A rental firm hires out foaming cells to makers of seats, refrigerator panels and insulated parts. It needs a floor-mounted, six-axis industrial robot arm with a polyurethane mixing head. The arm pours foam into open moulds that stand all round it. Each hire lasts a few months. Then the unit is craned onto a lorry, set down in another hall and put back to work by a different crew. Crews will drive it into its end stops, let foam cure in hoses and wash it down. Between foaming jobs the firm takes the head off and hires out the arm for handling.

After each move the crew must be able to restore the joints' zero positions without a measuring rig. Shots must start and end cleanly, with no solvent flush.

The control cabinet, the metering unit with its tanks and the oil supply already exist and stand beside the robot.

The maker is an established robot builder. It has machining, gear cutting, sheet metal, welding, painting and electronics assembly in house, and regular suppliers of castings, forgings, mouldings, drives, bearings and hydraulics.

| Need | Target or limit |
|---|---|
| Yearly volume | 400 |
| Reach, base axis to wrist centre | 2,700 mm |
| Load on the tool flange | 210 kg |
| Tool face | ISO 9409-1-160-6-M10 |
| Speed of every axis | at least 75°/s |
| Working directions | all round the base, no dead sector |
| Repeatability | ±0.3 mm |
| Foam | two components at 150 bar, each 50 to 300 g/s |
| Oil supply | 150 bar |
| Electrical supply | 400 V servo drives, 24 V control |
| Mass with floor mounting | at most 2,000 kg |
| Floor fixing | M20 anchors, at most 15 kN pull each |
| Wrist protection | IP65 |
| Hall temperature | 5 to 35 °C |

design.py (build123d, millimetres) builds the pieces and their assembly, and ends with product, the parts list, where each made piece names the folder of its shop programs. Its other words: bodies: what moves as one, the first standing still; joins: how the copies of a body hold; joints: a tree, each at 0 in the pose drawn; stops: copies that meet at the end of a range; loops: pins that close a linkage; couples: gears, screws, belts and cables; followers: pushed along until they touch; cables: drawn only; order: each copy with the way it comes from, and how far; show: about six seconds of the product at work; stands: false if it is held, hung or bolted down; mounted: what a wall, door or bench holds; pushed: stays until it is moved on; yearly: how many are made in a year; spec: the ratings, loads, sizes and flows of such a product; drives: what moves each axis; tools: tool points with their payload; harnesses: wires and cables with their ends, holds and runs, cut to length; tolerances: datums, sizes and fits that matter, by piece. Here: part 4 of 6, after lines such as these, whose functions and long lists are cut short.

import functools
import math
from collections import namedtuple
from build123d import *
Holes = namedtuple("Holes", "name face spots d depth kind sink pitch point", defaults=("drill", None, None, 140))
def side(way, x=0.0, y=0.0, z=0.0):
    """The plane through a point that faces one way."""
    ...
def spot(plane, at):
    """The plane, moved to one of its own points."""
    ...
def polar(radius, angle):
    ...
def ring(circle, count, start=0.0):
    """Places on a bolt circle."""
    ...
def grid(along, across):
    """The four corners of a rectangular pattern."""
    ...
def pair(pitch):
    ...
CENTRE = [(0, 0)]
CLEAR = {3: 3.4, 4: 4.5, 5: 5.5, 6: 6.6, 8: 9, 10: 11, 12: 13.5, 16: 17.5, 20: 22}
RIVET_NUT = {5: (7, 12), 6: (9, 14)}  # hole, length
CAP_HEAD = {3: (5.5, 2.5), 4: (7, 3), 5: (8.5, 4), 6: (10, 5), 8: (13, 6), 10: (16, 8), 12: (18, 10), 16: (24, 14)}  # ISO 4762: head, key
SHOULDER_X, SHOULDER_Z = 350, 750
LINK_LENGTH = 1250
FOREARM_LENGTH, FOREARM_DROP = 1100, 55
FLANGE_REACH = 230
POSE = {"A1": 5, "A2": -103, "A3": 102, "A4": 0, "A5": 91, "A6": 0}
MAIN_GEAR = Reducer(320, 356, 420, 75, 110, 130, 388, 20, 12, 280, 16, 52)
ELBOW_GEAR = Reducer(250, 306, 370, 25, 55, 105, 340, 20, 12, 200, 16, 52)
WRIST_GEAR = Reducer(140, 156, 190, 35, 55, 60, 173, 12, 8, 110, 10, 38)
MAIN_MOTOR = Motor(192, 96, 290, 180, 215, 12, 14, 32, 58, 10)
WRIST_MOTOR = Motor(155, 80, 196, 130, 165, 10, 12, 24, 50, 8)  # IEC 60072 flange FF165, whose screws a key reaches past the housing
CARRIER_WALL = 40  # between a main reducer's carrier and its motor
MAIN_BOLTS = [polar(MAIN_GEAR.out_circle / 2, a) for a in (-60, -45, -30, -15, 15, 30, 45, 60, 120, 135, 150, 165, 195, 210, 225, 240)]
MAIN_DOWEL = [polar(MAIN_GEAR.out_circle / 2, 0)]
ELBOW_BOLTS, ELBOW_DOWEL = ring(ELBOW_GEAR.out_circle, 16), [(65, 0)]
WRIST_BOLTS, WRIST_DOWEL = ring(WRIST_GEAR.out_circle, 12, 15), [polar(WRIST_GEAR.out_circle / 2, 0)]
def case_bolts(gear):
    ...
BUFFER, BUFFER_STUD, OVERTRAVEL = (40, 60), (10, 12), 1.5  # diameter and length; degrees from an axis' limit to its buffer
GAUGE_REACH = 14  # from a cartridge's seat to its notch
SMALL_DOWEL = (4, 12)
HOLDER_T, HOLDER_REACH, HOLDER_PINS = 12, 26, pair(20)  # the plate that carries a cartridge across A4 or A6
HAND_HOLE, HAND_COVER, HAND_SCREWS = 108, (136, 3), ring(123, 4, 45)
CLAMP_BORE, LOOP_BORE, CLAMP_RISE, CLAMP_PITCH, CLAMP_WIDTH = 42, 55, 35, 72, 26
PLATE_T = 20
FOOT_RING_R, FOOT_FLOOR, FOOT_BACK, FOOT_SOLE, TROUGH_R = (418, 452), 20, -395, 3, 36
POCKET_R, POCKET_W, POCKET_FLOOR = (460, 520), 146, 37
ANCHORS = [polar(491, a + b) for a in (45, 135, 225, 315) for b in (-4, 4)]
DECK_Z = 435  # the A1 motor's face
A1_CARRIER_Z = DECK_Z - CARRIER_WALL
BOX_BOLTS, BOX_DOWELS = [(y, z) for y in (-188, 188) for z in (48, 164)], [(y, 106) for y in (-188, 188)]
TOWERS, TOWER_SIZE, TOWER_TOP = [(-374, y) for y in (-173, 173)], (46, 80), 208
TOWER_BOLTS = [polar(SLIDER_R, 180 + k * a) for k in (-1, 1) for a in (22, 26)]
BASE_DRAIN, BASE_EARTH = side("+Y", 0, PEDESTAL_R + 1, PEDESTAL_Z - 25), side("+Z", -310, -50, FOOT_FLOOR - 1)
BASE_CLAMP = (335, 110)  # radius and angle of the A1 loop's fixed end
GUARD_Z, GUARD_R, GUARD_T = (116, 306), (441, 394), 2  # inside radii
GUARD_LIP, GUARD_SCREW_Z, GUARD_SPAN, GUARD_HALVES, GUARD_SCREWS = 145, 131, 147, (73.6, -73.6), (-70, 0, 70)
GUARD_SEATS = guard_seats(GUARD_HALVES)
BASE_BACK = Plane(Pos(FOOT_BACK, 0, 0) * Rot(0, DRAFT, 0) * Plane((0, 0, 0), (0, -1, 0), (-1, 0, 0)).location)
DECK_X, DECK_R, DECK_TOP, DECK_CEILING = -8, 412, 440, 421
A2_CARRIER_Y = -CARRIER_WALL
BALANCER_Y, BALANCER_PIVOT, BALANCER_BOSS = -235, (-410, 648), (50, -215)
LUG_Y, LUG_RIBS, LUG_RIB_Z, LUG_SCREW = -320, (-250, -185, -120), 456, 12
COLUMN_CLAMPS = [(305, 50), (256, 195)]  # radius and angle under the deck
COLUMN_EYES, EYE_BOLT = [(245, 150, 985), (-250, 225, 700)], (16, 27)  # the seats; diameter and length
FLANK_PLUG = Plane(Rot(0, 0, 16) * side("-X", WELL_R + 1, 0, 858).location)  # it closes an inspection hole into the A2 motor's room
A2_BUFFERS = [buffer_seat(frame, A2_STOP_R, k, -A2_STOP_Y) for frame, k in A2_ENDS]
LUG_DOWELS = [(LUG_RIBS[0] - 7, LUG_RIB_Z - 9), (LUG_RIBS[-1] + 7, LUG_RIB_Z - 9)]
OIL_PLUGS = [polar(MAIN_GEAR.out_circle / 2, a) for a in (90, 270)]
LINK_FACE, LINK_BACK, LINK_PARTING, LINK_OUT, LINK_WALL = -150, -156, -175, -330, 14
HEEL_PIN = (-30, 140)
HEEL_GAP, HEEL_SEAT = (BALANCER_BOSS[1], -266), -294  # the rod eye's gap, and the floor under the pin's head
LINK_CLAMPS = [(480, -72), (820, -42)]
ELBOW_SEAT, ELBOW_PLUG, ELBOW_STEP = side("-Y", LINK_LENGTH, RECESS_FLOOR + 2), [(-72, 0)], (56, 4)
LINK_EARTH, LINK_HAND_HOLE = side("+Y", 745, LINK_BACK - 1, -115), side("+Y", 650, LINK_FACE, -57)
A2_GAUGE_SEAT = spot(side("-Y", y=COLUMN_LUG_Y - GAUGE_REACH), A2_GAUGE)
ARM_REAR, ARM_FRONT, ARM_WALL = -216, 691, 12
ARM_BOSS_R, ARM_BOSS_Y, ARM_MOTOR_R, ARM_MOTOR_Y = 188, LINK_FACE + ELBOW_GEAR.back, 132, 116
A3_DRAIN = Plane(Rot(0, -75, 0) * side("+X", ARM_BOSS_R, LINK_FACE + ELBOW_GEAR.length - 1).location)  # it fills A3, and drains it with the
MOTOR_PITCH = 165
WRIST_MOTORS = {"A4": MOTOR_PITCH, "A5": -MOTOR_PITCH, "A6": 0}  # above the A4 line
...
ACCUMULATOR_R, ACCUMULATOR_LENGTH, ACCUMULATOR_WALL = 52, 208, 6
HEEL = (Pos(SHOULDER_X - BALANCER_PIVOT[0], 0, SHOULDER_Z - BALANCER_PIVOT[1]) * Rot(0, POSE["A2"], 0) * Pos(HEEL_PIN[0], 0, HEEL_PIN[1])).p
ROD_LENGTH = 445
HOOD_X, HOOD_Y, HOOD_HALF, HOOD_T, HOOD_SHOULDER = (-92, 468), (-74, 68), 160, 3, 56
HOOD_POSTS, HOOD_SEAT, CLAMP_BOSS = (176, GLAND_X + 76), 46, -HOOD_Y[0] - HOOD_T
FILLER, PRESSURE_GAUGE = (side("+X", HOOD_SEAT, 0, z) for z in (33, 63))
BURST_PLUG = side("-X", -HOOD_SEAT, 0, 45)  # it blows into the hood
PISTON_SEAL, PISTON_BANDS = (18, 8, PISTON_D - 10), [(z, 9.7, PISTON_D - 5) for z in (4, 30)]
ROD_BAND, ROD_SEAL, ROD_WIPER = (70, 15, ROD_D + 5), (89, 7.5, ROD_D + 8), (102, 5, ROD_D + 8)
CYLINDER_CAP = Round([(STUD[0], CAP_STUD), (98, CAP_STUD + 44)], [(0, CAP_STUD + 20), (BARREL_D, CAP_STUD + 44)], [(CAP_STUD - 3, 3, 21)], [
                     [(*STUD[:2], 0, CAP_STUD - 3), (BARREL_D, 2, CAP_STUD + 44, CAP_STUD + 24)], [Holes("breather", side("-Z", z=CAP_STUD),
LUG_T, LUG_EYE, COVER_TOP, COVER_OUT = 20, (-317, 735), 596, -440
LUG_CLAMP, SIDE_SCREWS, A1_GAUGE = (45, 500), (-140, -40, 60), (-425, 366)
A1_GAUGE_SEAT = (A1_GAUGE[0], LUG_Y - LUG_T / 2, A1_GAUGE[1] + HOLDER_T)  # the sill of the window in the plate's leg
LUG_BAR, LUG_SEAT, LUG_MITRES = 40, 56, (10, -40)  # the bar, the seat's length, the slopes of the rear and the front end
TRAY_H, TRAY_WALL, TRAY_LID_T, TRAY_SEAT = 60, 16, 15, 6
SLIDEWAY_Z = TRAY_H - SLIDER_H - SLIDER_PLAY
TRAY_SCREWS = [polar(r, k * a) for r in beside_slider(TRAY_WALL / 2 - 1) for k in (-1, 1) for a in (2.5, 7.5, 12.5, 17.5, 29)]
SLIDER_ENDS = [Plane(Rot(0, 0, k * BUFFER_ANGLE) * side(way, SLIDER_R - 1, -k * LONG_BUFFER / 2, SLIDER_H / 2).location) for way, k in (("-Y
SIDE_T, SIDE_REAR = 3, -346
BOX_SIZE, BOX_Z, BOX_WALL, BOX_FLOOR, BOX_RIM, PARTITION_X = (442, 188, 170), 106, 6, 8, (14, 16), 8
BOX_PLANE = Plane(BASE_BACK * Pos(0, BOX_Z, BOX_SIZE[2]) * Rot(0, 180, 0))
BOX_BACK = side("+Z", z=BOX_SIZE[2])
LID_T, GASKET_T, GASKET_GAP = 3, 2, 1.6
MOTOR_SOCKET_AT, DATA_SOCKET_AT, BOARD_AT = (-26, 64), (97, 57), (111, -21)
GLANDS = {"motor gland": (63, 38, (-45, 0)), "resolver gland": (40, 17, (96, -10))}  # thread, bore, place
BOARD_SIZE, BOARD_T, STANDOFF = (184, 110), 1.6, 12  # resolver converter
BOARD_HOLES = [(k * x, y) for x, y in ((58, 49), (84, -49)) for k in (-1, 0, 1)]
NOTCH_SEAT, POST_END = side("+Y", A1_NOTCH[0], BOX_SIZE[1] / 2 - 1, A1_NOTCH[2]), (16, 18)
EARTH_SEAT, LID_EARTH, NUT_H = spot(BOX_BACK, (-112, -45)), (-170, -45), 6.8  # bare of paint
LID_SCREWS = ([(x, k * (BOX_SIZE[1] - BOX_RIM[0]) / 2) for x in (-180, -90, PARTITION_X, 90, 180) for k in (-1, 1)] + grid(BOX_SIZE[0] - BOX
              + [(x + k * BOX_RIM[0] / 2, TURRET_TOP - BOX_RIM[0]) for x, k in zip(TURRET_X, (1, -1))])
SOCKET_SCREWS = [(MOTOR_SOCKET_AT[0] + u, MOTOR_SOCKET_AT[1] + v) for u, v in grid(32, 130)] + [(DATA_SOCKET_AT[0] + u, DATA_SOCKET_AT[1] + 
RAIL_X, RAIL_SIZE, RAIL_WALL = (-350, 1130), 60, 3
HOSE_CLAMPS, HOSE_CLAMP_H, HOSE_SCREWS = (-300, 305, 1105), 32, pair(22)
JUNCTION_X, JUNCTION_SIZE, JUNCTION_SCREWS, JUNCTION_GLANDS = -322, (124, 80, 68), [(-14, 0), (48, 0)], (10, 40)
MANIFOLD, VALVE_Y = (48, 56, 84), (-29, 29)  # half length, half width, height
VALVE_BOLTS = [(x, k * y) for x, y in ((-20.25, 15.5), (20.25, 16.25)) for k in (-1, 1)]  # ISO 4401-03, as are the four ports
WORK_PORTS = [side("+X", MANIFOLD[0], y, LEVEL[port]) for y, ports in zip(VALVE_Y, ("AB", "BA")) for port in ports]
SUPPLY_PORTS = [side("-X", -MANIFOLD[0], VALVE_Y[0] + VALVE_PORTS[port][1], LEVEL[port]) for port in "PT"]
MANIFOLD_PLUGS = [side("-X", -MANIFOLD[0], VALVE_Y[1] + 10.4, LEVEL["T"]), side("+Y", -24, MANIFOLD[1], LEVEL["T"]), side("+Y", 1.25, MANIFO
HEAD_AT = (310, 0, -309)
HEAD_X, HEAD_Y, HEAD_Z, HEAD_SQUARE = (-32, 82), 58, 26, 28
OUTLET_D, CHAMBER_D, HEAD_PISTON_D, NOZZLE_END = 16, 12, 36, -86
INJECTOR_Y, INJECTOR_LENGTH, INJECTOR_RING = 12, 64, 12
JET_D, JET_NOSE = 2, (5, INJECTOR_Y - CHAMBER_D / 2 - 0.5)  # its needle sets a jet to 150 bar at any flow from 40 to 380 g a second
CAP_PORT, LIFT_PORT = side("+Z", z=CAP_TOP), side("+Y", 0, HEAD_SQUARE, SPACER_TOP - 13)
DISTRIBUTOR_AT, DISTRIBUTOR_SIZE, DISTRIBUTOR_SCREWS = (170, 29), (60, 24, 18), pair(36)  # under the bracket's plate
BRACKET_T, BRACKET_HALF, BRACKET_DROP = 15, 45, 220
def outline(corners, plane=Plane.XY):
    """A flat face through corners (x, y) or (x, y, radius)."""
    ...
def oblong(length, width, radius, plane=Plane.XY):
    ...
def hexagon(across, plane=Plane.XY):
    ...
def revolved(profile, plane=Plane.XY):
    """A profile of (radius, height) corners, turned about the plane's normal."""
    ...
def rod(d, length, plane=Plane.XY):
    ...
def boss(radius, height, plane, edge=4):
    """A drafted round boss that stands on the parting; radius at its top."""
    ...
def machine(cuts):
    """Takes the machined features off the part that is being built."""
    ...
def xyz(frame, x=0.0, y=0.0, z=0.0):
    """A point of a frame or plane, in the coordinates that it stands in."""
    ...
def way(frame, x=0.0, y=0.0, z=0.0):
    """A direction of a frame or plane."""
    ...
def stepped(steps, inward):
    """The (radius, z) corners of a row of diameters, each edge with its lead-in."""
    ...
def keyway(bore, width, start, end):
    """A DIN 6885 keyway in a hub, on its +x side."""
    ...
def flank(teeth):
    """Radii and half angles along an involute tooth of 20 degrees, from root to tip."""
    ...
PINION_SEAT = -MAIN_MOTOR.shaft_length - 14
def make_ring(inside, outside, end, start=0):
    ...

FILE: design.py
def make_mitre_gear(bore, key, hub):
    """A straight mitre gear with its apex at the origin; its hub as (diameter, up to z)."""
    r, virtual, slant = MODULE * BEVEL_TEETH / 2, BEVEL_TEETH * math.sqrt(2), math.sqrt(0.5)
    toe, back = 1 - BEVEL_FACE * slant / r, hub[-1][1]
    on_cone = lambda height, share=1.0: (share * (r + height * slant), share * (r - height * slant))
    walls = [[Vector(*polar(on_cone(radius - r / slant)[0], 180 / BEVEL_TEETH + k * (180 / BEVEL_TEETH - math.degrees(a) / slant + 0.1)), on_cone(radius - r / slant)[1])
              for radius, a in flank(virtual)] for k in (-1, 1)]
    gap = Solid.make_loft([Wire.make_polygon([p * (z / p.Z) for p in walls[0] + walls[1][::-1]]) for z in (r - 12, r + 6)], ruled=True)
    with BuildPart() as part:
        add(revolved([(bore / 2, BEVEL_TOE), (on_cone(-2, toe)[0], BEVEL_TOE), on_cone(MODULE, toe), on_cone(MODULE), on_cone(-6),
                      (hub[0][0] / 2, r + 5), *stepped(hub, False)[2:], (bore / 2, back)]))
        add([Rot(0, 0, 360 * k / BEVEL_TEETH) * gap for k in range(BEVEL_TEETH)], mode=Mode.SUBTRACT)
        add(keyway(bore, key[0], 10, back), mode=Mode.SUBTRACT)
    return part.part


def make_pulley():
    """A toothed pulley with a flange on its inner side; z is measured from the wrist's middle plane."""
    a, b, rim, hub = BELT_AT - 0.5, PULLEY_FACE, PULLEY_RIM / 2, PULLEY_HUB / 2
    with BuildPart() as part:
        add(revolved([(GEAR_SHAFT_D / 2, PULLEY_AT), (hub, PULLEY_AT), (hub, PULLEY_AT + 2), (18, PULLEY_AT + 2), (18, a - 1.5), (rim, a - 1.5), (rim, a), (PULLEY_R, a),
                      (PULLEY_R, b), (hub, b), (hub, CROSS_END), (GEAR_SHAFT_D / 2, CROSS_END)]))
        add([rod(2.8, b - a, side("+Z", x, y, a)) for x, y in ring(2 * PULLEY_R, PULLEY_TEETH)], mode=Mode.SUBTRACT)
        add(keyway(GEAR_SHAFT_D, PULLEY_KEY[0], 0, CROSS_END), mode=Mode.SUBTRACT)
        machine(PULLEY_HOLES)
    return part.part


def belt_outline(axis, out):
    """Round both pulleys and the tension roller, so far out from their rims."""
    (x, y), r, q = ROLLERS[axis], PULLEY_R + out, ROLLER_R + out
    u, v = polar(1, math.degrees(math.atan2(y, x) - math.acos((r - q) / math.hypot(x, y))))
    with BuildSketch() as sketch:
        with BuildLine():
            ThreePointArc((0, -r), (r, 0), (r * u, r * v))
            Line((r * u, r * v), (x + q * u, y + q * v))
            ThreePointArc((x + q * u, y + q * v), (x, y + q), (x - q * u, y + q * v))
            Line((x - q * u, y + q * v), (2 * x - r * u, r * v))
            ThreePointArc((2 * x - r * u, r * v), (2 * x - r, 0), (2 * x, -r))
            Line((2 * x, -r), (0, -r))
        make_face()
    return side("+Z", z=BELT_AT) * sketch.face()


def make_belt(axis):
    """The belt's back and cords; its teeth lie in the pulleys' grooves."""
    with BuildPart() as part:
        extrude(belt_outline(axis, BELT_BACK), BELT_WIDTH)
        extrude(belt_outline(axis, 0), BELT_WIDTH, mode=Mode.SUBTRACT)
    return part.part


def make_tension_roller():
    """An eccentric hub, set by its hexagon and clamped by its screw; the ball-bearing roller is drawn in one with it."""
    low = BELT_AT - 1 - FORK_SIDE
    with BuildPart() as part:
        add([rod(24, low), rod(2 * ROLLER_R, ROLLER_FACE, side("+Z", z=low))])
        extrude(hexagon(27, side("+Z", z=low + ROLLER_FACE)), 5)
        machine([Holes("screw", side("+Z", z=low + ROLLER_FACE + 5), [(ROLLER_THROW, 0)], 8.4, 40, sink=(14, 8))])
    return part.part


CUP_SCREW = [Holes("set screw", side("+X", 18, 0, -33), CENTRE, 5, 9, "tap")]


def make_joint_cup(bore, key, length, cuts=()):
    """The slotted half of a ball-and-trunnion joint; its centre is the origin."""
    with BuildPart() as part:
        add(revolved([(0, -length), (17.5, -length), (18, 0.5 - length), (18, 10), (16, 12), (11, 12), (8, 0), (0, 0)]))
        Sphere(12.03, mode=Mode.SUBTRACT)
        extrude(oblong(8.3, 17, 4, side("+X", -20)), 40, mode=Mode.SUBTRACT)
        add([rod(bore, length - 16, side("+Z", z=-length)), keyway(bore, key[0], -length, -16)], mode=Mode.SUBTRACT)
        add(revolved([(0, -length), (bore / 2 + 1.5, -length), (0, bore / 2 + 1.5 - length)]), mode=Mode.SUBTRACT)
        machine(cuts)
    return part.part


def make_jointed_shaft():
    with BuildPart() as part:
        add(revolved([(0, 0), (7, 0), (7, 20), (11, 28), (11, JOINT_SPAN - 28), (7, JOINT_SPAN - 20), (7, JOINT_SPAN), (0, JOINT_SPAN)]))
        with Locations((0, 0, 0), (0, 0, JOINT_SPAN)):
            Sphere(12, rotation=(0, 0, 90))
            Cylinder(4, 34, rotation=(0, 90, 0))
    return part.part


def make_accumulator():
    r, end, wall = ACCUMULATOR_R, ACCUMULATOR_LENGTH, ACCUMULATOR_WALL
    with BuildPart() as part:
        add(revolved([(9, 0), (16, 0), (16, 24), (r, 34, 40), (r, end, 46), (0, end), (0, end - wall), (r - wall, end - wall, 40), (r - wall, 40, 34), (4, 30), (4, 14), (9, 14)]))
        extrude(hexagon(19, side("+Z", z=end - 4)), 14)
    return part.part


def make_elbow(d, rise, reach, ferrule=0):
    """A hydraulic elbow with a stud down and an outlet toward +x: a second stud, or a hose's ferrule."""
    with BuildPart() as part:
        add([rod(d, 10, side("-Z")), rod(d + 5, reach, side("+X", z=rise)), rod(d + 4 if ferrule else d, ferrule or 12, side("+X", reach, 0, rise))])
        extrude(hexagon(d + 6), rise + d / 2 + 5)
        add([rod(6, rise + 13, side("+Z", z=-10)), rod(5, 100, side("+X", z=rise))], mode=Mode.SUBTRACT)
    return part.part


def make_hose_end(d, hose, length):
    """A stud with a 24 degree cone nut, a standpipe and the hose's swaged ferrule."""
    with BuildPart() as part:
        add([rod(d, 10, side("-Z")), rod(d - 2, length - 30), rod(hose + 4, 32, side("+Z", z=length - 32))])
        extrude([hexagon(d + 5), hexagon(d + 5, side("+Z", z=length - 44))], 9)
        add(rod(6, length + 10, side("+Z", z=-10)), mode=Mode.SUBTRACT)
    return part.part


def make_jet():
    """z = 0 is the injector's end."""
    r, nose = JET_NOSE[0] / 2 - 0.01, -JET_NOSE[1]
    with BuildPart() as part:
        add(revolved([(JET_D / 2, nose), (r, nose), (r, -1.5), (4.8, -1.5), (4.8, 0), (4, 0), (4, 6), (3, 6), (3, 1), (1.8, -2), (JET_D / 2, nose + 1.5)]))
    return part.part


def make_needle():
    """Needle, seal and setting screw, drawn half open; its spring is inside the screw."""
    with BuildPart() as part:
        add(revolved([(0, 1 - JET_NOSE[1]), (1.5, 3), (1.5, 31), (3.47, 33), (3.47, INJECTOR_LENGTH - 8), (5, INJECTOR_LENGTH - 8), (5, INJECTOR_LENGTH + 9), (0, INJECTOR_LENGTH + 9)]))
        extrude(hexagon(5, side("-Z", z=INJECTOR_LENGTH + 9)), 4, mode=Mode.SUBTRACT)
    return part.part


def make_switch():
    """Its face stands half a millimetre from the piston; the lead leaves toward +x."""
    with BuildPart() as part:
        add([make_stud_part(8, HEAD_SQUARE - HEAD_PISTON_D / 2 - 0.45, 10, 24, 13), rod(6, 10, side("+X", z=18))])
    return part.part


def make_distributor():
    length, width, high = DISTRIBUTOR_SIZE
    with BuildPart() as part:
        extrude(oblong(length, width, 3), high)
        add([rod(12, 12, side("+X", length / 2, 0, high / 2)), *[rod(8, 6, side("-Y", x, -width / 2, high / 2)) for x, _ in pair(16)]])
        machine([Holes("screws", side("+Z", z=high), DISTRIBUTOR_SCREWS, CLEAR[4], high + 1)])
    return part.part


def make_valve():
    """A 4/2 solenoid valve, size 6, with its coil and plug."""
    with BuildPart() as part:
        extrude(oblong(76, 46, 4), 42)
        add(revolved([(0, -56), (15, -56, 3), (15, 38), (22, 38), (22, 108, 4), (12, 108), (12, 124, 3), (0, 124)], side("+X", z=23)))
        extrude(oblong(30, 20, 3, side("+Z", z=42)), 12)
        extrude(oblong(34, 30, 4, side("+Z", 62, 0, 40)), 44)
        machine([Holes("screws", side("+Z", z=42), VALVE_BOLTS, CLEAR[5], 43)])
    return part.part


def make_junction_box():
    length, width, high = JUNCTION_SIZE
    with BuildPart() as part:
        extrude(oblong(length - 2, width - 2, 6), high - 16)
        extrude(oblong(length, width, 7, side("+Z", z=high - 16)), 16)
        fillet(part.edges().group_by(Axis.Z)[-1], 3)
        extrude([hexagon(20, side("-X", 1 - length / 2, 0, 30)), hexagon(20, side("+X", length / 2 - 1, 0, 30)),
                 *[hexagon(15, side("-Y", x, 1 - width / 2, 30)) for x in JUNCTION_GLANDS]], 18)
        machine([Holes("screw wells", side("+Z", z=high), JUNCTION_SCREWS, CLEAR[5], high + 1, sink=(10, high - 7))])
    return part.part


def make_conduit_clamp(bore, tapped=False):
    """A two-part clamp for corrugated conduit, which runs along y."""
    with BuildPart() as part:
        extrude(oblong(CLAMP_PITCH + 16, CLAMP_WIDTH, 5), 50)
        add(rod(2 * CLAMP_RISE - 6, CLAMP_WIDTH, side("+Y", 0, -CLAMP_WIDTH / 2, CLAMP_RISE)))
        add(rod(bore, CLAMP_WIDTH, side("+Y", 0, -CLAMP_WIDTH / 2, CLAMP_RISE)), mode=Mode.SUBTRACT)
        machine(CLAMP_NUTS if tapped else [Holes("screws", side("+Z", z=50), pair(CLAMP_PITCH), CLEAR[6], 51)])
    return part.part


CLAMP_NUTS = [Holes("nuts", side("-Z"), pair(CLAMP_PITCH), 6, 14, "tap")]


def make_gland(d, bore):
    """Its two halves close round finished cables; their insert is drawn with one bore."""
    with BuildPart() as part:
        extrude(hexagon(d + 7), 9)
        add([rod(d, 17, side("-Z")), boss(d / 2, 24, Plane.XY)])
        add(rod(bore, 50, side("+Z", z=-20)), mode=Mode.SUBTRACT)
    return part.part


def make_motor_socket():
    with BuildPart() as part:
        extrude(oblong(43, 142, 4), 5)
        extrude(oblong(43, 120, 4), 28)
        extrude(oblong(34, 110, 3, side("-Z")), 12)
        for k in (-1, 1):  # the latches that hook over the plug's lugs
            latch = [(21, 14), (27.6, 14), (27.6, 69), (25.9, 65), (25.9, 64.05), (26.6, 64.05), (26.6, 18), (21, 18)]
            extrude(outline([(k * x, z) for x, z in latch], Plane.XZ), 16, both=True)
        machine([Holes("screws", side("+Z", z=5), grid(32, 130), CLEAR[4], 6)])
    return part.part


def make_motor_plug():
    with BuildPart() as part:
        extrude(outline([(-60, 0), (60, 0), (60, 92, 14), (-36, 104, 10), (-60, 60, 10)], side("+X", -21.5)), 43)
        extrude(oblong(53, 40, 3), 36)
        extrude(hexagon(36, Plane(PLUG_EXIT * Pos(0, 0, -40))), 40)
    return part.part


PLUG_EXIT = Pos(0, -46, 116) * Rot(35, 0, 0)


def make_data_socket():
    with BuildPart() as part:
        extrude(oblong(37, 37, 4), 5)
        add(rod(23, 34, side("+Z", z=-12)))
        machine([Holes("screws", side("+Z", z=5), grid(28, 28), CLEAR[4], 6)])
    return part.part


def make_data_plug():
    """An angled plug, whose cable hangs down."""
    with BuildPart() as part:
        add(revolved([(11.5, -10), (14, -10), (14, 14), (13, 16), (13, 46, 10), (0, 46), (0, 0), (11.5, 0)]))
        add(revolved([(0, -50), (12, -50), (12, -10), (8, 0), (0, 0)], DATA_EXIT))
    return part.part


DATA_EXIT = side("+Y", 0, 50, 28)


def make_stud_part(d, thread, body, length, across=0):
    """The filler coupling, the breather and the pressure gauge: a round or hexagonal body on a threaded stud."""
    with BuildPart() as part:
        add([rod(d, thread, side("-Z")), revolved([(0, 0), (body / 2, 0), (body / 2, length, body / 8), (0, length)])])
        if across:
            extrude(hexagon(across), length * 0.4)
    return part.part


def make_buffer(length):
    r = BUFFER[0] / 2
    with BuildPart() as part:
        add([rod(*BUFFER_STUD, side("-Z")), revolved([(0, 0), (r, 0), (r, length - 12), (r - 9, length, 3), (0, length)])])
    return part.part


def make_gauge_cartridge():
    """Its pin is drawn back; the mastering gauge, screwed on in place of the cap, pushes it into the notch."""
    with BuildPart() as part:
        add(make_stud_part(8, 8, 13, 12, 14))
        add(revolved([(0, 1.5 - GAUGE_REACH), (1.5, 3 - GAUGE_REACH), (1.5, 0), (0, 0)]))
    return part.part


def make_grub(d, length, across):
    """Set screws and taper plugs; z = 0 is the socket's end."""
    with BuildPart() as part:
        add(revolved([(0, -length), (d / 2 - 0.8, -length), (d / 2, 0.8 - length), (d / 2, 0), (0, 0)]))
        extrude(hexagon(across, side("-Z")), 0.45 * length, mode=Mode.SUBTRACT)
    return part.part


def make_pipe_clamp():
    """A band with a tapped boss; its lugs and their screw are drawn as one block."""
    r = BARREL_D / 2
    with BuildPart() as part:
        add([rod(BARREL_D + 5, 20, side("+X", -10)), rod(18, CLAMP_BOSS)])
        extrude(oblong(20, 16, 2, side("-Z")), r + 20)
        add([rod(BARREL_D, 20, side("+X", -10)), rod(8, CLAMP_BOSS - r - 1, side("-Z", z=CLAMP_BOSS))], mode=Mode.SUBTRACT)
    return part.part


def make_rivet_nut(d):
    """A flush blind rivet nut, drawn without the bulge that setting raises behind the sheet."""
    return make_ring(d, RIVET_NUT[d][0], 0, -RIVET_NUT[d][1])


def make_nut(d, across, high, collar=0):
    with BuildPart() as part:
        extrude(hexagon(across), high)
        if collar:
            add(revolved([(0, 0), (across / 2 - 0.2, 0), (across / 2 - 0.2, collar, 0.5), (0, collar)], side("+Z", z=high)))
        add(rod(d, high + collar), mode=Mode.SUBTRACT)
    return part.part


def make_standoff():
    with BuildPart() as part:
        extrude(hexagon(5.5), STANDOFF)
        add(rod(3, 5, side("-Z")))
        add(rod(3, 8, side("-Z", z=STANDOFF)), mode=Mode.SUBTRACT)
    return part.part


def make_eye_bolt(d, thread, inside, outside):
    with BuildPart() as part:
        add([rod(d, thread, side("-Z")), revolved([(0, 0), (inside / 2, 0), (inside / 2, 6), (inside / 3, 12), (0, 12)])])
        add(Solid.make_torus((inside + outside) / 4, (outside - inside) / 4, side("+Y", z=outside / 2 + 1)))
    return part.part


def make_screw(d, length, head=None):
    """ISO 4762, or another socket head given as (diameter, height, key)."""
    across, high, key = head or (CAP_HEAD[d][0], d, CAP_HEAD[d][1])
    with BuildPart() as part:
        add(revolved([(0, -length), (d / 2 - 0.6, -length), (d / 2, 0.6 - length), (d / 2, 0), (across / 2, 0), (across / 2, 0.9 * high),
                      (across / 2 - 0.1 * high, high), (0, high)]))
        extrude(hexagon(key, side("-Z", z=high)), 0.55 * high, mode=Mode.SUBTRACT)
    return part.part


def make_hex_screw(d, length, across, head):
    corner = across * 7 / 12
    with BuildPart() as part:
        extrude(hexagon(across), head)
        add(revolved([(0, 0), (corner, 0), (corner, 0.85 * head), (across / 2, head), (0, head)]), mode=Mode.INTERSECT)
        add(rod(d, length, side("-Z")))
    return part.part


# ================================================================ where each piece sits, in the order in which it is fitted
def at(frame, facing, x=0.0, y=0.0, z=0.0, turn=0.0):
    """A place in a frame, with its z facing one of the frame's ways."""
    return frame * side(facing, x, y, z).location * Rot(0, 0, turn)


def up(place, z):
    return place * Pos(0, 0, z)


def each(place, spots):
    return [place * Pos(*xy) for xy in spots]


COLUMN = Pos(0, 0, PLATE_T)
BASE = COLUMN * Rot(0, 0, POSE["A1"])

LINK = COLUMN * Pos(SHOULDER_X, 0, SHOULDER_Z) * Rot(0, POSE["A2"], 0)
ARM = LINK * Pos(LINK_LENGTH, 0, 0) * Rot(0, POSE["A3"], 0)
WRIST = ARM * Pos(FOREARM_LENGTH, 0, -FOREARM_DROP)
SWING = WRIST * Rot(0, POSE["A5"], 0)
TOOL = SWING * Pos(FLANGE_REACH, 0, 0) * Rot(0, -90, 0)
HEAD = TOOL * Pos(HEAD_AT)
RAIL = ARM * RAIL_PLANE.location
VALVES = RAIL * Pos(HOSE_CLAMPS[0], 0, RAIL_SIZE + HOSE_CLAMP_H)
JUNCTION = at(RAIL, "-Z", JUNCTION_X)
BALANCER = COLUMN * Pos(BALANCER_PIVOT[0], BALANCER_Y, BALANCER_PIVOT[1]) * Rot(0, -math.degrees(math.atan2(HEEL.Z, HEEL.X)), 0)
BOX = BASE * BOX_PLANE.location
LID = up(BOX, -GASKET_GAP - LID_T)
FLIP = Rot(180, 0, 0)
STOP = at(BASE, "+Z", z=TOWER_TOP, turn=180)
SLIDER = up(STOP, SLIDEWAY_Z)
EARTHS = {"box": up(BOX * EARTH_SEAT.location, -BOX_FLOOR) * FLIP, "base": BASE * BASE_EARTH.location, "link arm": up(LINK * LINK_EARTH.location, 1 - LINK_WALL) * FLIP,
          "lid": LID * Pos(*LID_EARTH, LID_T)}
MOTOR_SOCKET_PLACE, DATA_SOCKET_PLACE = LID * Pos(*MOTOR_SOCKET_AT) * Rot(0, 180, 0), LID * Pos(*DATA_SOCKET_AT) * FLIP
MOTORS = {"A1": at(COLUMN, "+Z", z=DECK_Z, turn=90), "A2": at(COLUMN, "+Y", SHOULDER_X, 0, SHOULDER_Z, 180), "A3": at(ARM, "+Y", y=ARM_MOTOR_Y),
          **{axis: at(ARM, "-X", ARM_REAR, 0, z - FOREARM_DROP) for axis, z in WRIST_MOTORS.items()}}
CROSSES = {"A5 cross shaft": at(WRIST, "+Y", APEX["A5"]), "A6 cross shaft": at(WRIST, "-Y", APEX["A6"]), "A6 swing shaft": at(SWING, "-Y")}
CLAMPS = {"base": BASE * Rot(0, 0, BASE_CLAMP[1]) * Pos(BASE_CLAMP[0], 0, FOOT_FLOOR),
          **{name: COLUMN * Rot(0, 0, a) * Pos(r, 0, DECK_CEILING) * FLIP for name, (r, a) in zip(("deck", "tail"), COLUMN_CLAMPS)},
          "side": at(COLUMN, "-Y", LUG_CLAMP[0], LUG_Y - LUG_T, LUG_CLAMP[1], 90), "forearm": ARM * ARM_CLAMP.location,
          **{name: at(LINK, "-Y", x, LINK_BACK - LINK_WALL, z, 90) for name, (x, z) in zip(("link low", "link high"), LINK_CLAMPS)}}
OIL_END, COMPONENT_END = 58, 110  # the hose ends' lengths
LIFT_ELBOW = HEAD * LIFT_PORT.location * Rot(0, 0, -90)
DISTRIBUTOR = at(TOOL, "-Z", *DISTRIBUTOR_AT, -BRACKET_T)

PLACES, BODIES, JOINS, NAMED = {}, {"base": []}, [], {}


def fit(piece, body, *places, on=None, by="press"):
    """Places copies of a piece on a body, joined to another copy if one is named, and gives their names."""
    names = [f"{piece}-{len(PLACES.get(piece, [])) + k}" for k in range(1, len(places) + 1)]
    PLACES.setdefault(piece, []).extend(places)
    BODIES.setdefault(body, []).extend(names)
    NAMED.update(zip(names, places))
    JOINS.extend([name, on, by] for name in names if on)
    return names


def put(names, travel=60, frame=None):
    """A step: the copies come along the z of their place, or of another frame; a negative travel comes from below."""
    return {"put": names, "from": way(frame or NAMED[names[0]], z=math.copysign(1, travel)), "travel": abs(travel)}


def group(name, steps, travel, frame):
    return [{"group": name, "steps": steps}, put(["@" + name], travel, frame)]


def screws(body, face, spots, d, length):
    return put(fit(f"Screw M{d}x{length}", body, *each(face, spots)), length + 2)


def rivet_nuts(body, sheet, face, spots, d):
    return put(fit(f"Rivet nut M{d}", body, *each(face, spots), on=sheet, by="crimp"), 20)


def bearing(size, place, shaft, housing):
    """Both rings; shaft and housing are (body, copy)."""
    return fit(f"Bearing {size} inner", shaft[0], place, on=shaft[1]) + fit(f"Bearing {size} outer", housing[0], place, on=housing[1])


def key(body, shaft, seat, along=0):
    """It is laid in from the side, or brought along the shaft first."""
    middle = NAMED[shaft] * spot(seat.floor, (0, sum(v for _, v in seat.ends) / 2)).location * Rot(0, 0, 90)
    copy = fit(f"Key {seat.width}x{seat.ends[1][1] - seat.ends[0][1] + seat.width:.0f}", body, middle, on=shaft)
    return {"put": copy, "path": [way(middle, z=4), way(NAMED[shaft], z=along)]} if along else put(copy, 12)


def clamp(name, body, path, piece="Conduit clamp"):
    """A clamp and its screws, which both come in by the last move of its path."""
    place = CLAMPS[name]
    return [{"put": fit(piece, body, place), "path": path},
            {"put": fit("Screw M6x60", body, *each(up(place, 50), pair(CLAMP_PITCH))), "path": [way(place, z=140), path[-1]]}]


def earth_nuts(name, body, count):
    """A ring terminal lies between each two."""
    return [put(fit("Nut M8", body, up(EARTHS[name], k * (NUT_H + 1))), 30) for k in range(count)]


def dowels(body, holder, face, spots, depth=12):
    return put(fit("Dowel", body, *each(up(face, -depth), spots), on=holder), 30)


def small_dowels(body, holder, face, spots):
    return put(fit("Small dowel", body, *each(up(face, -SMALL_DOWEL[1] / 2), spots), on=holder), 15)


def buffers(body, frame, seats, piece="Stop buffer"):
    return [put(fit(piece, body, frame * seat.location), 20) for seat in seats]


def gauge_holder(body, holder, seat):
    return [small_dowels(body, holder, seat, HOLDER_PINS), put(fit("Gauge holder", body, seat), 20), screws(body, up(seat, HOLDER_T), CENTRE, 6, 20),
            put(fit("Gauge cartridge", body, seat * Pos(0, HOLDER_REACH, HOLDER_T)), 20)]


def hand_hole_cover(body, face):
    return [put(fit("Hand hole cover", body, face), 20), screws(body, up(face, HAND_COVER[1]), HAND_SCREWS, 5, 12)]


def motor_unit(axis, body):
    size = "Wrist" if axis in WRIST_MOTORS else "Main"
    return [fit(f"{size} motor {part}", f"{axis} rotor" if part == "rotor" else body, MOTORS[axis])[0] for part in ("case", "stator", "brake", "resolver", "rotor")]


def motor_screws(axis, body, data):
    return screws(body, up(MOTORS[axis], data.flange), ring(data.circle, 4, 45), data.screw, 35)


def motor(axis, body):
    """A main motor, which brings its reducer's pinion, with its seal and screws."""
    place, rotor = MOTORS[axis], f"{axis} rotor"
    bench = [put(motor_unit(axis, body), 300), put(fit("Elbow reducer pinion" if axis == "A3" else "Main reducer pinion", rotor, place), -60),
             screws(rotor, up(place, PINION_SEAT) * FLIP, CENTRE, 12, 35) | {"travel": 220}]
    return [put(fit("Seal 50", body, up(place, -10) * FLIP, on="Forearm-1" if axis == "A3" else "Rotating column-1"), 30, place),
            *group(f"{axis} motor", bench, 640, place), motor_screws(axis, body, MAIN_MOTOR)]


def cross_shaft(name, body, sleeve, sizes):
    """A mitre gear's shaft in its sleeve, built on the bench: an open bearing in the oil, a lip seal, and a sealed, greased bearing outside it."""
    place = CROSSES[name]
    turned = place * Rot(0, 0, 180 / BEVEL_TEETH)
    (shaft,), (shell,) = fit("Cross shaft", name, up(turned, BEVEL_TOE)), fit(sleeve, body, up(place, SLEEVE_AT))
    return [put([shaft]), put(bearing("6204", up(place, BEVEL_BACK), (name, shaft), (body, shell)), -45), put([shell], -100),
            put(fit("Seal 25", body, up(place, PULLEY_AT - CROSS_WIDTH - 3) * FLIP, on=shell), -70),
            put(bearing("6204-2RS", up(place, PULLEY_AT - CROSS_WIDTH), (name, shaft), (body, shell)), 60), circlip(CROSS_BORE, body, shell, up(place, PULLEY_AT), 45),
            put(fit("O-ring 55x3", body, up(place, SLEEVE_AT + sizes.grooves[0][0] + 2)), -80), key(name, shaft, CROSS_SHAFT.cuts[0], -30),
            put(fit("Mitre gear 20", name, turned, on=shaft), -30), key(name, shaft, CROSS_SHAFT.cuts[1], 40)]


def circlip(d, body, seat, place, travel=60):
    return put(fit(f"Circlip {d}", body, up(place, 0.05), on=seat, by="snap"), travel)


def trailing_stop_steps():
    return [put(fit("Stop tray", "base", STOP)), screws("base", up(BASE, TOWER_TOP + TRAY_SEAT), TOWER_BOLTS, 12, 30) | {"travel": 90},
            *group("slider", [put(fit("Stop slider", "A1 stop", SLIDER)), *buffers("A1 stop", SLIDER, SLIDER_ENDS, "Long stop buffer")], 60, STOP),
            put(fit("Stop lid", "base", up(STOP, TRAY_H))), screws("base", up(STOP, TRAY_H + TRAY_SEAT), TRAY_SCREWS, 8, 25) | {"travel": 40}]


def foot_steps():
    gear, turning, deck = up(BASE, A1_CARRIER_Z), up(COLUMN, A1_CARRIER_Z), up(COLUMN, DECK_Z)
    return [
        put(fit("Floor plate", "base", Pos())), put(fit("Base", "base", BASE)),
        put(fit("Washer M20", "base", *each(up(BASE, POCKET_FLOOR), ANCHORS)), 80), put(fit("Anchor bolt", "base", *each(up(BASE, POCKET_FLOOR + 3), ANCHORS)), 140),
        put(fit("Main reducer case", "base", gear) + fit("Main reducer carrier", "column", turning)),
        screws("base", up(gear, -MAIN_GEAR.front), case_bolts(MAIN_GEAR), 12, 55),
        dowels("column", "Main reducer carrier-1", turning, MAIN_DOWEL), put(fit("Drain plug", "base", BASE * BASE_DRAIN.location), 20),
        put(fit("Earth stud", "base", up(EARTHS["base"], 16))), *earth_nuts("base", "base", 2), *trailing_stop_steps(), put(fit("Rotating column", "column", COLUMN), 150),
        screws("column", deck, MAIN_BOLTS, 16, 65), put(fit("Oil plug", "column", *each(deck, OIL_PLUGS)), 20), *motor("A1", "column")]


def shoulder_steps():
    gear, carrier = at(LINK, "+Y", y=A2_CARRIER_Y), at(COLUMN, "+Y", SHOULDER_X, A2_CARRIER_Y, SHOULDER_Z)
    return [
        *buffers("column", COLUMN, A2_BUFFERS, "Long stop buffer"),
        put(fit("Eye bolt M16", "column", *each(COLUMN, COLUMN_EYES))), put(fit("Oil plug", "column", COLUMN * FLANK_PLUG.location), 15),
        *group("link arm", [
            put(fit("Link arm", "link arm", LINK)), put(fit("Main reducer case", "link arm", gear) + fit("Main reducer carrier", "column", carrier)),
            screws("link arm", up(gear, -MAIN_GEAR.front), case_bolts(MAIN_GEAR), 12, 55),
            dowels("column", "Main reducer carrier-2", carrier, MAIN_DOWEL), put(fit("Gauge cartridge", "link arm", LINK * A2_GAUGE_SEAT.location))], -200, gear),
        screws("column", up(carrier, CARRIER_WALL), MAIN_BOLTS, 16, 65), put(fit("Oil plug", "column", *each(up(carrier, CARRIER_WALL), OIL_PLUGS)), 20),
        *motor("A2", "column")]


def elbow_steps():
    gear, carrier = at(ARM, "-Y", y=LINK_FACE), at(LINK, "-Y", LINK_LENGTH, LINK_FACE)
    return [
        *group("forearm", [
            put(fit("Forearm", "forearm", ARM)), put(fit("Elbow reducer case", "forearm", gear) + fit("Elbow reducer carrier", "link arm", carrier), 90),
            screws("forearm", up(gear, -ELBOW_GEAR.front), case_bolts(ELBOW_GEAR), 12, 55),
            dowels("link arm", "Elbow reducer carrier-1", carrier, ELBOW_DOWEL), *buffers("forearm", ARM, A3_BUFFERS),
            put(fit("Gauge cartridge", "forearm", ARM * A3_GAUGE_SEAT.location)), put(fit("Drain plug", "forearm", ARM * A3_DRAIN.location), 20)], -100, gear),
        screws("link arm", LINK * ELBOW_SEAT.location, ELBOW_BOLTS, 16, 60),
        put(fit("Oil plug", "link arm", *each(LINK * ELBOW_SEAT.location, ELBOW_PLUG)), 20), *motor("A3", "forearm")]


def swing_steps():
    """The swing body with the A6 reducer and the tool flange."""
    gear, flange = at(SWING, "+X", A6_CARRIER_X), at(TOOL, "-Z", z=FLANGE_T)
    unit = fit("A6 reducer case", "swing body", gear) + fit("A6 reducer carrier", "flange", gear) + fit("A6 reducer input", "A6 input", gear * FLIP)
    return [
        put(fit("Swing body", "swing body", SWING)),
        *group("A6 reducer", [put(unit), put(bearing("6206", at(SWING, "+X", INPUT_BEARING_X), ("A6 input", unit[2]), ("swing body", "Swing body-1")), -60),
                              put(fit("Mitre gear 20", "A6 input", at(SWING, "+X"), on=unit[2]), -30)], 170, gear),
        put(fit("A6 clamp ring", "swing body", up(gear, -WRIST_GEAR.front))), screws("swing body", up(gear, -14), case_bolts(WRIST_GEAR), 8, 55),
        put(fit("Tool flange", "flange", flange)), screws("flange", up(flange, FLANGE_T - 13), FLANGE_SCREWS, 10, 30),
        *gauge_holder("swing body", "A6 clamp ring-1", up(gear, -WRIST_GEAR.front) * A6_HOLDER.location), put(fit("Port plug", "swing body", at(SWING, "-Y", *SWING_PLUG)))]


def fork_steps():
    """The concentric shafts, the bevel pairs, the A5 reducer, the trunnion, belts and covers."""
    along = lambda x: at(WRIST, "+X", x)
    gear, carrier, trunnion = at(WRIST, "-Y", y=A5_CARRIER_Y), at(SWING, "-Y", y=A5_CARRIER_Y), CROSSES["A6 swing shaft"]
    steps = [put(fit("Wrist fork", "fork", WRIST)), *group("centre shafts", [
        put(fit("A5 tube", "A5 tube", along(TUBE_END_X))), key("A5 tube", "A5 tube-1", A5_TUBE.cuts[1]),
        put(fit("Mitre gear 25", "A5 tube", at(WRIST, "-X", APEX["A5"]), on="A5 tube-1"), -45), circlip(TUBE_D, "A5 tube", "A5 tube-1", along(APEX["A5"] - BEVEL_TOE)),
        put(bearing("6008", along(A4_CARRIER_X + SHIM_T), ("A5 tube", "Mitre gear 25-1"), ("fork", "Wrist fork-1")), -150),
        put(fit("A6 shaft", "A6 rotor", along(SHAFT_END_X)), 280), key("A6 rotor", "A6 shaft-1", A6_SHAFT.cuts[1]),
        put(fit("Mitre gear 20", "A6 rotor", along(APEX["A6"]), on="A6 shaft-1"), 45),
        put(bearing("6004", along(NOSE_BEARING_X), ("A6 rotor", "A6 shaft-1"), ("fork", "Wrist fork-1")), 20)], -160, along(0)),
        put(fit("Shim 68", "fork", along(A4_CARRIER_X)), -240)]
    for name in ("A5 cross shaft", "A6 cross shaft"):
        steps += [*group(name, cross_shaft(name, "fork", "Bearing cartridge", CARTRIDGE), 100, CROSSES[name]), screws("fork", up(CROSSES[name], PULLEY_AT), CARTRIDGE_BOLTS, 5, 16)]
    steps += [
        *group("swing body", swing_steps(), 240, at(SWING, "+X")),
        *group("A5 reducer", [put(fit("A5 reducer case", "fork", gear) + fit("A5 reducer carrier", "swing body", carrier) + fit("A5 reducer input", "A5 input", gear * FLIP)),
                              dowels("swing body", "A5 reducer carrier-1", carrier, WRIST_DOWEL)], -80, gear),
        screws("fork", up(gear, -WRIST_GEAR.back) * FLIP, case_bolts(WRIST_GEAR), 8, 35), screws("swing body", up(carrier, -49) * FLIP, WRIST_BOLTS, 10, 70),
        put(fit("Seal 85", "fork", up(trunnion, SUPPORT_Y - SUPPORT_BEARING[2] - 1) * FLIP, on="Wrist fork-1"), -35),
        *group("trunnion", [*cross_shaft("A6 swing shaft", "swing body", "Trunnion", TRUNNION),
                            put(bearing("61817", up(trunnion, SUPPORT_Y - SUPPORT_BEARING[2]), ("swing body", "Trunnion-1"), ("fork", "Wrist fork-1")), -100)], 100, trunnion),
        screws("swing body", up(trunnion, FORK_SIDE - 5.5), CARTRIDGE_BOLTS, 5, 40),
        *[put(fit("Pulley", name, CROSSES[name] * Rot(0, 0, 180 / BEVEL_TEETH), on=f"Cross shaft-{k}"), 45) for k, name in enumerate(CROSSES, 1)],
        put(fit("Pulley", "A5 input", at(WRIST, "+Y"), on="A5 reducer input-1"), 45),
        *[circlip(GEAR_SHAFT_D, name, f"Cross shaft-{k}", up(CROSSES[name], CROSS_END)) for k, name in enumerate(CROSSES, 1)],
        circlip(GEAR_SHAFT_D, "A5 input", "A5 reducer input-1", at(WRIST, "+Y", y=CROSS_END))]
    pulleys = dict(zip([*CROSSES, "A5 input"], PLACES["Pulley"]))
    for axis, facing in (("A5", "+Y"), ("A6", "-Y")):
        cover = up(at(WRIST, facing), FORK_SIDE)
        roller = cover * Pos(*ROLLERS[axis]) * Rot(0, 0, ROLLER_SET)
        steps.append(put(fit(f"{axis} belt", "fork", at(WRIST, facing)), 40))
        for body, face in [(body, up(place, PULLEY_FACE)) for body, place in pulleys.items() if body.startswith(axis)]:
            steps += [put(fit("Pulley flange", body, face), 20), screws(body, up(face, PULLEY_FLANGE_T), PULLEY_SCREWS, 4, 12)]
        steps += [put(fit("Tension roller", "fork", roller)), screws("fork", up(roller, ROLLER_FACE), [(ROLLER_THROW, 0)], 8, 40),
                  put(fit(f"{axis} cover gasket", "fork", up(cover, (COVER_GASKET[1] - COVER_GASKET[0]) / 2))), put(fit(f"{axis} belt cover", "fork", up(cover, COVER_GASKET[1]))),
                  screws("fork", up(cover, COVER_GASKET[1] + COVER_H - COVER_WELL - 2), cover_bolts(axis), 5, 20)]
    return steps + [put(fit("Oil plug", "fork", WRIST * Pos(FORK_PLUG))), put(fit("Gauge cartridge", "fork", WRIST * A5_GAUGE_SEAT.location))]


def wrist_steps():
    """The in-line wrist, built on the bench and screwed to the forearm."""
    back = lambda x, z=0: at(WRIST, "-X", x, 0, z)
    gear, housing, seat = at(WRIST, "+X", A4_CARRIER_X), back(HOUSING_X), ("forearm", "Wrist housing-1")
    closed = lambda d, body, shaft, bore: [circlip(d, body, shaft, up(bore, HOUSING_CLIP)), circlip(HOUSING_BORE, *seat, up(bore, HOUSING_CLIP)),
                                           put(fit(f"Seal {d}", "forearm", up(bore, HOUSING_LENGTH - 1) * FLIP, on=seat[1]), -45)]
    gearbox = [put(fit("Wrist housing", "forearm", housing)), *[put(fit("Port plug", "forearm", housing * face.location), 15) for face in HOUSING_PLUGS.values()]]
    for axis, z in (("A4", PINION_OFFSET), ("A5", -PINION_OFFSET)):
        body, bore = f"{axis} pinion", back(HOUSING_X, z)
        pinion = (body, body + "-1")
        gearbox += [put(bearing("6004", up(bore, HOUSING_FLOOR), pinion, seat), 90), put(fit(body, body, back(WHEEL_X[axis] + 1, z)), -180),
                    put(fit("Pinion spacer", body, up(bore, HOUSING_FLOOR + BEARINGS["6004"][2])), 110), put(bearing("6004", up(bore, HOUSING_FLOOR + PINION_SPAN), pinion, seat)),
                    *closed(GEAR_SHAFT_D, *pinion, bore), key(*pinion, PINIONS[axis].cuts[0])]
    tube_clip = lambda k: circlip(TUBE_D, "A5 tube", "A5 tube-1", back(TUBE_CLIPS[k]), 150)
    shaft = ("A6 rotor", "A6 shaft-1")
    bench = fork_steps() + [
        *group("A4 reducer", [put(fit("A4 reducer case", "forearm", gear) + fit("A4 reducer carrier", "fork", gear) + fit("A4 reducer input", "A4 input", gear * FLIP)),
                              put(fit("A4 wheel", "A4 input", back(WHEEL_X["A4"]), on="A4 reducer input-1"), 30),
                              put(fit("A4 clamp ring", "forearm", back(A4_CARRIER_X - 5)), -40), dowels("fork", "A4 reducer carrier-1", gear, WRIST_DOWEL)], -245, gear),
        screws("fork", up(gear, -49) * FLIP, WRIST_BOLTS, 10, 70),
        tube_clip(1), key("A5 tube", "A5 tube-1", A5_TUBE.cuts[0]), put(fit("A5 wheel", "A5 tube", back(WHEEL_X["A5"]), on="A5 tube-1"), 150), tube_clip(2),
        *group("spur stage", gearbox, 180, housing), screws("forearm", up(housing, HOUSING_FLANGE[1] - 9), case_bolts(WRIST_GEAR), 8, 75),
        put(bearing("61905", up(housing, HOUSING_FLOOR), ("A5 tube", "A5 tube-1"), seat), 125), tube_clip(3), circlip(SHAFT_D, *shaft, back(SHAFT_CLIPS[0]), 70),
        put(bearing("6302", up(housing, HOUSING_CLIP - BEARINGS["6302"][2]), shaft, seat), 65), *closed(SHAFT_D, *shaft, housing), key(*shaft, A6_SHAFT.cuts[0]),
        dowels(*seat, up(housing, HOUSING_FLANGE[1]), WRIST_FLANGE_DOWEL, 10)]
    flange = up(housing, HOUSING_FLANGE[0]) * FLIP
    return [*group("wrist", bench, 140, gear),
            *[{"put": fit("Screw M8x30", "forearm", *each(flange, [(x, y) for x, y in WRIST_FLANGE_BOLTS if k * y > 0])),
               "path": [way(flange, z=32), way(flange, y=k * 150)]} for k in (1, -1)],
            *gauge_holder("fork", "Wrist fork-1", WRIST * A4_HOLDER.location)]


def jointed_shaft(axis):
    """The places of a jointed shaft's rear joint, tube and front joint."""
    sign = math.copysign(1, WRIST_MOTORS[axis])
    rear = at(ARM, "+X", JOINT_X[0], 0, sign * MOTOR_PITCH - FOREARM_DROP)
    bend = math.degrees(math.asin((MOTOR_PITCH - PINION_OFFSET) / JOINT_SPAN))
    return rear, rear * Rot(sign * bend, 0, 0), at(ARM, "-X", JOINT_X[1], 0, sign * PINION_OFFSET - FOREARM_DROP)


def wrist_motor_steps():
    """Each motor brings its long shaft; through the hand hole its front hub is led onto its stub, and its set screw is tightened on the key."""
    line, steps = lambda x: at(ARM, "+X", x, 0, -FOREARM_DROP), []
    for axis in WHEEL_X:
        (rear, middle, front), unit = jointed_shaft(axis), motor_unit(axis, "forearm")
        shaft = fit("Motor joint cup", f"{axis} rotor", rear, on=unit[-1]) + fit("Jointed shaft", f"{axis} jointed shaft", middle) + fit("Wrist joint cup", f"{axis} pinion", front)
        steps += [{"group": f"{axis} drive", "steps": [put(unit), put(shaft)]},
                  {"put": [f"@{axis} drive"], "path": [way(ARM, -32), way(middle, z=-90), way(ARM, z=math.copysign(14, -WRIST_MOTORS[axis])), way(middle, z=-760)]},
                  motor_screws(axis, "forearm", WRIST_MOTOR), put(fit("Set screw", f"{axis} pinion", up(front * CUP_SCREW[0].face.location, -0.5)), 20)]
    unit, sleeve = motor_unit("A6", "forearm"), line(CONNECTING_X[1] - 28)
    return steps + [*group("A6 drive", [
        put(fit("Connecting shaft", "A6 rotor", line(CONNECTING_X[0]))), *[key("A6 rotor", "Connecting shaft-1", seat) for seat in CONNECTING_SHAFT.cuts],
        put(fit("Motor sleeve", "A6 rotor", line(CONNECTING_X[0] - 38), on="Connecting shaft-1"), -40),
        put(fit("Wrist sleeve", "A6 rotor", sleeve, on="Connecting shaft-1"), 35), put(unit)], -880, line(0)),
        motor_screws("A6", "forearm", WRIST_MOTOR), put(fit("Set screw", "A6 rotor", up(sleeve * WRIST_SLEEVE.cuts[0].face.location, -0.5)), 110),
        *hand_hole_cover("forearm", ARM * ARM_HAND_HOLE.location)]


def rod_eye_steps(name, body, pin, middle, travel):
    """An eye gets its bearing on the bench; pin is (body, copy)."""
    eye = fit("Rod eye", body, up(middle, -EYE_MIDDLE))
    return group(name, [put(eye), put(bearing("22208", up(middle, -EYE_BEARING[2] / 2), pin, (body, eye[0])), 40),
                        circlip(EYE_BEARING[1], body, eye[0], up(middle, EYE_BEARING[2] / 2), 20)], travel, at(BALANCER, "+X"))

def balancer_steps():
    """The cylinder is pinned on without pressure, and pumped up through its filler coupling afterwards."""
    line = lambda x, z=0: at(BALANCER, "+X", x, 0, z)
    rod_x, port_x, lug = HEEL.length - CAP_X - ROD_LENGTH, GLAND_X + PORT_Z, at(COLUMN, "-Y", y=LUG_Y)
    piston, hood = line(rod_x + STUD[2] - 2 - PISTON_LENGTH), at(BALANCER, "-Y", y=HOOD_Y[1])
    elbows = [at(BALANCER, facing, port_x, 0, k * HOOD_SEAT, 180) for facing, k in (("+Z", 1), ("-Z", -1))]
    posts, rear, front = [(x, 0) for x in HOOD_POSTS], at(BALANCER, "-Y"), at(BALANCER, "-Y", HEEL.length, turn=180)
    spacer = lambda body, middle: put(fit("Pin spacer", body, up(middle, BALANCER_Y - BALANCER_BOSS[1])), -20)
    return [
        {"group": "counterbalance", "steps": [
            put(fit("Cylinder barrel", "cylinder", line(BARREL_X))), put(fit("Pipe clamp", "cylinder", at(BALANCER, "-Y", HOOD_POSTS[0]), on="Cylinder barrel-1", by="clamp"), -90, piston),
            put(fit("Cylinder cap", "cylinder", line(CAP_X)), -30), put(fit("Lock nut M24", "cylinder", line(EYE_LENGTH) * Rot(0, 0, 30)), -45),
            *rod_eye_steps("rear eye", "cylinder", ("column", "Pivot pin-1"), rear, -35),
            put(fit("Breather", "cylinder", *each(line(CAP_X) * CYLINDER_CAP.cuts[0].face.location, CYLINDER_CAP.cuts[0].spots)), 15),
            *group("piston", [put(fit("Piston rod", "rod", line(rod_x))), put(fit("Copper ring 24", "rod", up(piston, PISTON_LENGTH)), -35),
                              put(fit("Balancer piston", "rod", piston), -35), put(fit("Piston seal 63", "rod", up(piston, PISTON_SEAL[0]), on="Balancer piston-1", by="snap"), -30),
                              *[put(fit("Guide band 63", "rod", up(piston, z + 0.1), on="Balancer piston-1", by="snap"), travel) for (z, _, _), travel in zip(PISTON_BANDS, (-20, 20))]], 200, piston),
            *group("gland", [put(fit("Cylinder gland", "cylinder", line(GLAND_X))),
                             put(fit("Guide band 36", "cylinder", line(GLAND_X + ROD_BAND[0] + 0.1), on="Cylinder gland-1", by="snap"), 45),
                             put(fit("Rod seal 36", "cylinder", line(GLAND_X + sum(ROD_SEAL[:2])) * FLIP), -25), put(fit("Wiper 36", "cylinder", line(GLAND_X + ROD_WIPER[0])), 15),
                             put(fit("Copper ring 64", "cylinder", line(GLAND_X + 22.5)), -30)], 330, piston),
            *rod_eye_steps("front eye", "rod", ("link arm", "Heel pin-1"), front, 35), *[put(fit("Accumulator elbow", "cylinder", elbow), 20) for elbow in elbows],
            put(fit("Accumulator", "cylinder", *[at(BALANCER, "-X", port_x - 24, 0, k * ACCUMULATOR_Z) for k in (1, -1)]), 13),
            *[put(fit(name, "cylinder", line(GLAND_X) * seat.location), 20) for name, seat in (("Filler coupling", FILLER), ("Pressure gauge", PRESSURE_GAUGE), ("Burst plug", BURST_PLUG))],
            spacer("column", rear), spacer("link arm", front), put(fit("Heel spacer", "link arm", up(front, EYE_BEARING[2] / 2)), 20)]},
        {"put": ["@counterbalance"], "turn": {"at": xyz(BALANCER, HEEL.length), "axis": [0, 1, 0], "angle": 20}, "path": [way(BALANCER * Rot(0, 20, 0), -170), [0, -400, 0]]},
        put(fit("Pivot pin", "column", at(COLUMN, "-Y", BALANCER_PIVOT[0], BALANCER_BOSS[1] + 59, BALANCER_PIVOT[1]), on="Rotating column-1"), 120),
        put(fit("Heel pin", "link arm", at(LINK, "-Y", HEEL_PIN[0], HEEL_GAP[0] + 29, HEEL_PIN[1]), on="Link arm-1"), 160),
        put(fit("Hood spacer", "cylinder", *each(at(BALANCER, "-Y", y=-HOOD_SEAT), posts[1:]))), put(fit("Balancer hood", "cylinder", hood), 160),
        put(fit("Hood washer", "cylinder", *each(up(hood, HOOD_Y[1] - HOOD_Y[0]), posts))),
        *[screws("cylinder", up(hood, HOOD_Y[1] - HOOD_Y[0] + 2), [post], 8, length) for post, length in zip(posts, (20, 40))],
        small_dowels("column", "Rotating column-1", lug, LUG_DOWELS),
        # The eye block is MAG welded all round: an 8 mm fillet in front, and bevel seams, ground flush, at the back and the ends.
        # Its eye bolt goes in on the bench, as the ring has no room to turn beside the hood.
        *group("lifting plate", [put(fit("Lifting plate", "column", lug)),
                                 put(fit("Eye block", "column", lug * Pos(*LUG_EYE), on="Lifting plate-1", by="weld"), 30, COLUMN),
                                 put(fit("Eye bolt M16", "column", at(COLUMN, "+Z", LUG_EYE[0], LUG_Y - LUG_BAR / 2, LUG_EYE[1])))], 60, lug),
        screws("column", up(lug, LUG_T), [(x, LUG_RIB_Z) for x in LUG_RIBS], LUG_SCREW, 40),
        {"put": fit("Gauge cartridge", "column", COLUMN * Pos(A1_GAUGE_SEAT)), "path": [[0, 0, 15], [0, -40, 0]]}]


def cable_steps():
    """The connector box goes on, the cable set is drawn in with guards and hand hole open, and then its glands and clamps are closed round it."""
    back, hole = BASE * BASE_BACK.location, LINK_HAND_HOLE.origin
    by_hand = lambda x, z: [way(LINK, y=-30), way(LINK, hole.X - x, 0, hole.Z - z), way(LINK, y=140)]
    over_foot = lambda x: [way(BOX, z=100), [0, 0, 130], way(BOX, math.copysign(450, x), 0, 70)]
    steps = [dowels("base", "Base-1", back, BOX_DOWELS, 14), put(fit("Connector box", "base", BOX), -80),
             screws("base", up(back, BOX_FLOOR), BOX_BOLTS, 8, 20) | {"travel": 190},
             put(fit("Notch post", "base", up(BOX * NOTCH_SEAT.location, -POST_END[1]), on="Connector box-1"), 22),
             {"put": fit("Earth screw", "base", BOX * EARTH_SEAT.location), "path": over_foot(EARTH_SEAT.origin.X)},
             *earth_nuts("box", "base", 5), screws("link arm", LINK * LINK_EARTH.location, CENTRE, 8, 35),
             *[{"put": step["put"], "path": by_hand(LINK_EARTH.origin.X, LINK_EARTH.origin.Z)} for step in earth_nuts("link arm", "link arm", 2)]]
    for d, _, where in GLANDS.values():
        place = BOX * spot(BOX_BACK, where).location
        steps += [{"put": fit(f"Gland M{d}", "base", place), "path": over_foot(where[0])}, put(fit(f"Gland nut M{d}", "base", up(place, -BOX_FLOOR) * FLIP), 170)]
    steps += [*clamp("base", "base", [[0, 0, 140], [0, 300, 0]], "Loop clamp"), *clamp("deck", "column", [[0, 0, -150], [0, 400, 0]], "Loop clamp"),
              *clamp("tail", "column", [way(CLAMPS["tail"], 30), [0, 0, -150], [195, -570, 0]]), *clamp("side", "column", [[0, -60, 0]]),
              *clamp("forearm", "forearm", [way(CLAMPS["forearm"], z=60), [0, -80, 0]])]
    for name, (x, z) in zip(("link low", "link high"), LINK_CLAMPS):
        steps += [{"put": fit("Link clamp", "link arm", CLAMPS[name]), "path": by_hand(x, z)}, screws("link arm", up(CLAMPS[name], -LINK_WALL) * FLIP, pair(CLAMP_PITCH), 6, 25)]
    return steps


def cover_steps():
    """Once the cable set lies: the hand hole's cover, the guards, the lid with its board, and the side cover."""
    board = at(LID, "+Z", *BOARD_AT, LID_T, 180)
    return [
        *hand_hole_cover("link arm", LINK * LINK_HAND_HOLE.location),
        *[put(fit("Base guard", "base", BASE * Rot(0, 0, angle)), math.copysign(480, angle), at(BASE, "+Y")) for angle in GUARD_HALVES],
        *[screws("base", BASE * seat.offset(GUARD_T).location, CENTRE, 6, 8) for seat in GUARD_SEATS], put(fit("Lid gasket", "base", up(BOX, -(GASKET_T + GASKET_GAP) / 2)), -20),
        *group("lid", [put(fit("Box lid", "base", LID)), put(fit("Motor socket", "base", MOTOR_SOCKET_PLACE)), put(fit("Data socket", "base", DATA_SOCKET_PLACE)),
                       screws("base", up(LID, -5) * FLIP, [(x, -y) for x, y in SOCKET_SCREWS], 4, 16), put(fit("Lock nut M4", "base", *each(up(LID, LID_T), SOCKET_SCREWS))),
                       screws("base", LID * Pos(*LID_EARTH) * FLIP, CENTRE, 8, 20), *earth_nuts("lid", "base", 2), put(fit("Standoff", "base", *each(board, BOARD_HOLES))),
                       put(fit("Resolver board", "base", up(board, STANDOFF))), screws("base", up(board, STANDOFF + BOARD_T), BOARD_HOLES, 3, 8)], -60, BOX),
        screws("base", LID * FLIP, [(x, -y) for x, y in LID_SCREWS], 5, 12),
        put(fit("Motor plug", "base", up(MOTOR_SOCKET_PLACE, 28), on="Motor socket-1", by="snap")),
        put(fit("Data plug", "base", up(DATA_SOCKET_PLACE, 22))),
        put(fit("Side cover", "column", at(COLUMN, "+Y", y=COVER_OUT)), -120),
        screws("column", at(COLUMN, "+Z", 0, LUG_Y - LUG_T / 2, COVER_TOP + SIDE_T), [(x, 0) for x in SIDE_SCREWS], 6, 10)]


def rail_steps():
    clamps = [RAIL * Pos(x, 0, RAIL_SIZE) for x in HOSE_CLAMPS]
    valves = [VALVES * Pos(0, y, MANIFOLD[2]) for y in VALVE_Y]
    return [
        *[put(fit(name, "forearm", RAIL * Pos(x, 0, -high))) for name, (x, high) in zip(("Rear post", "Front post"), RAIL_POSTS)],
        *group("rail", [put(fit("Hose rail", "forearm", RAIL)), rivet_nuts("forearm", "Hose rail-1", JUNCTION, JUNCTION_SCREWS, 5),
                        *[rivet_nuts("forearm", "Hose rail-1", place, HOSE_SCREWS, 6) for place in clamps],
                        put(fit("Junction box", "forearm", JUNCTION)), screws("forearm", up(JUNCTION, 7), JUNCTION_SCREWS, 5, 16) | {"travel": 80}], 60, RAIL),
        *[screws("forearm", RAIL * Pos(x, 0, RAIL_WALL), pair(POST_PITCH), 10, length) | {"travel": 130} for (x, _), length in zip(RAIL_POSTS, (45, 80))],
        put(fit("Hose clamp", "forearm", *clamps)), put(fit("Hose clamp", "forearm", *[up(place, HOSE_CLAMP_H) * FLIP for place in clamps]), -60),
        *[screws("forearm", up(place, HOSE_CLAMP_H), HOSE_SCREWS, 6, 45) for place in clamps[1:]],
        put(fit("Valve block", "forearm", VALVES)), screws("forearm", up(VALVES, MANIFOLD[2] - 11), HOSE_SCREWS, 6, 120),
        *[put(fit("Port plug", "forearm", VALVES * face.location), 15) for face in MANIFOLD_PLUGS],
        *[put(fit("Oil hose end", "forearm", *[VALVES * face.location for face in faces]), 15) for faces in (WORK_PORTS, SUPPLY_PORTS)],
        put(fit("Valve", "forearm", *valves)), *[screws("forearm", up(place, 42), VALVE_BOLTS, 5, 50) for place in valves]]
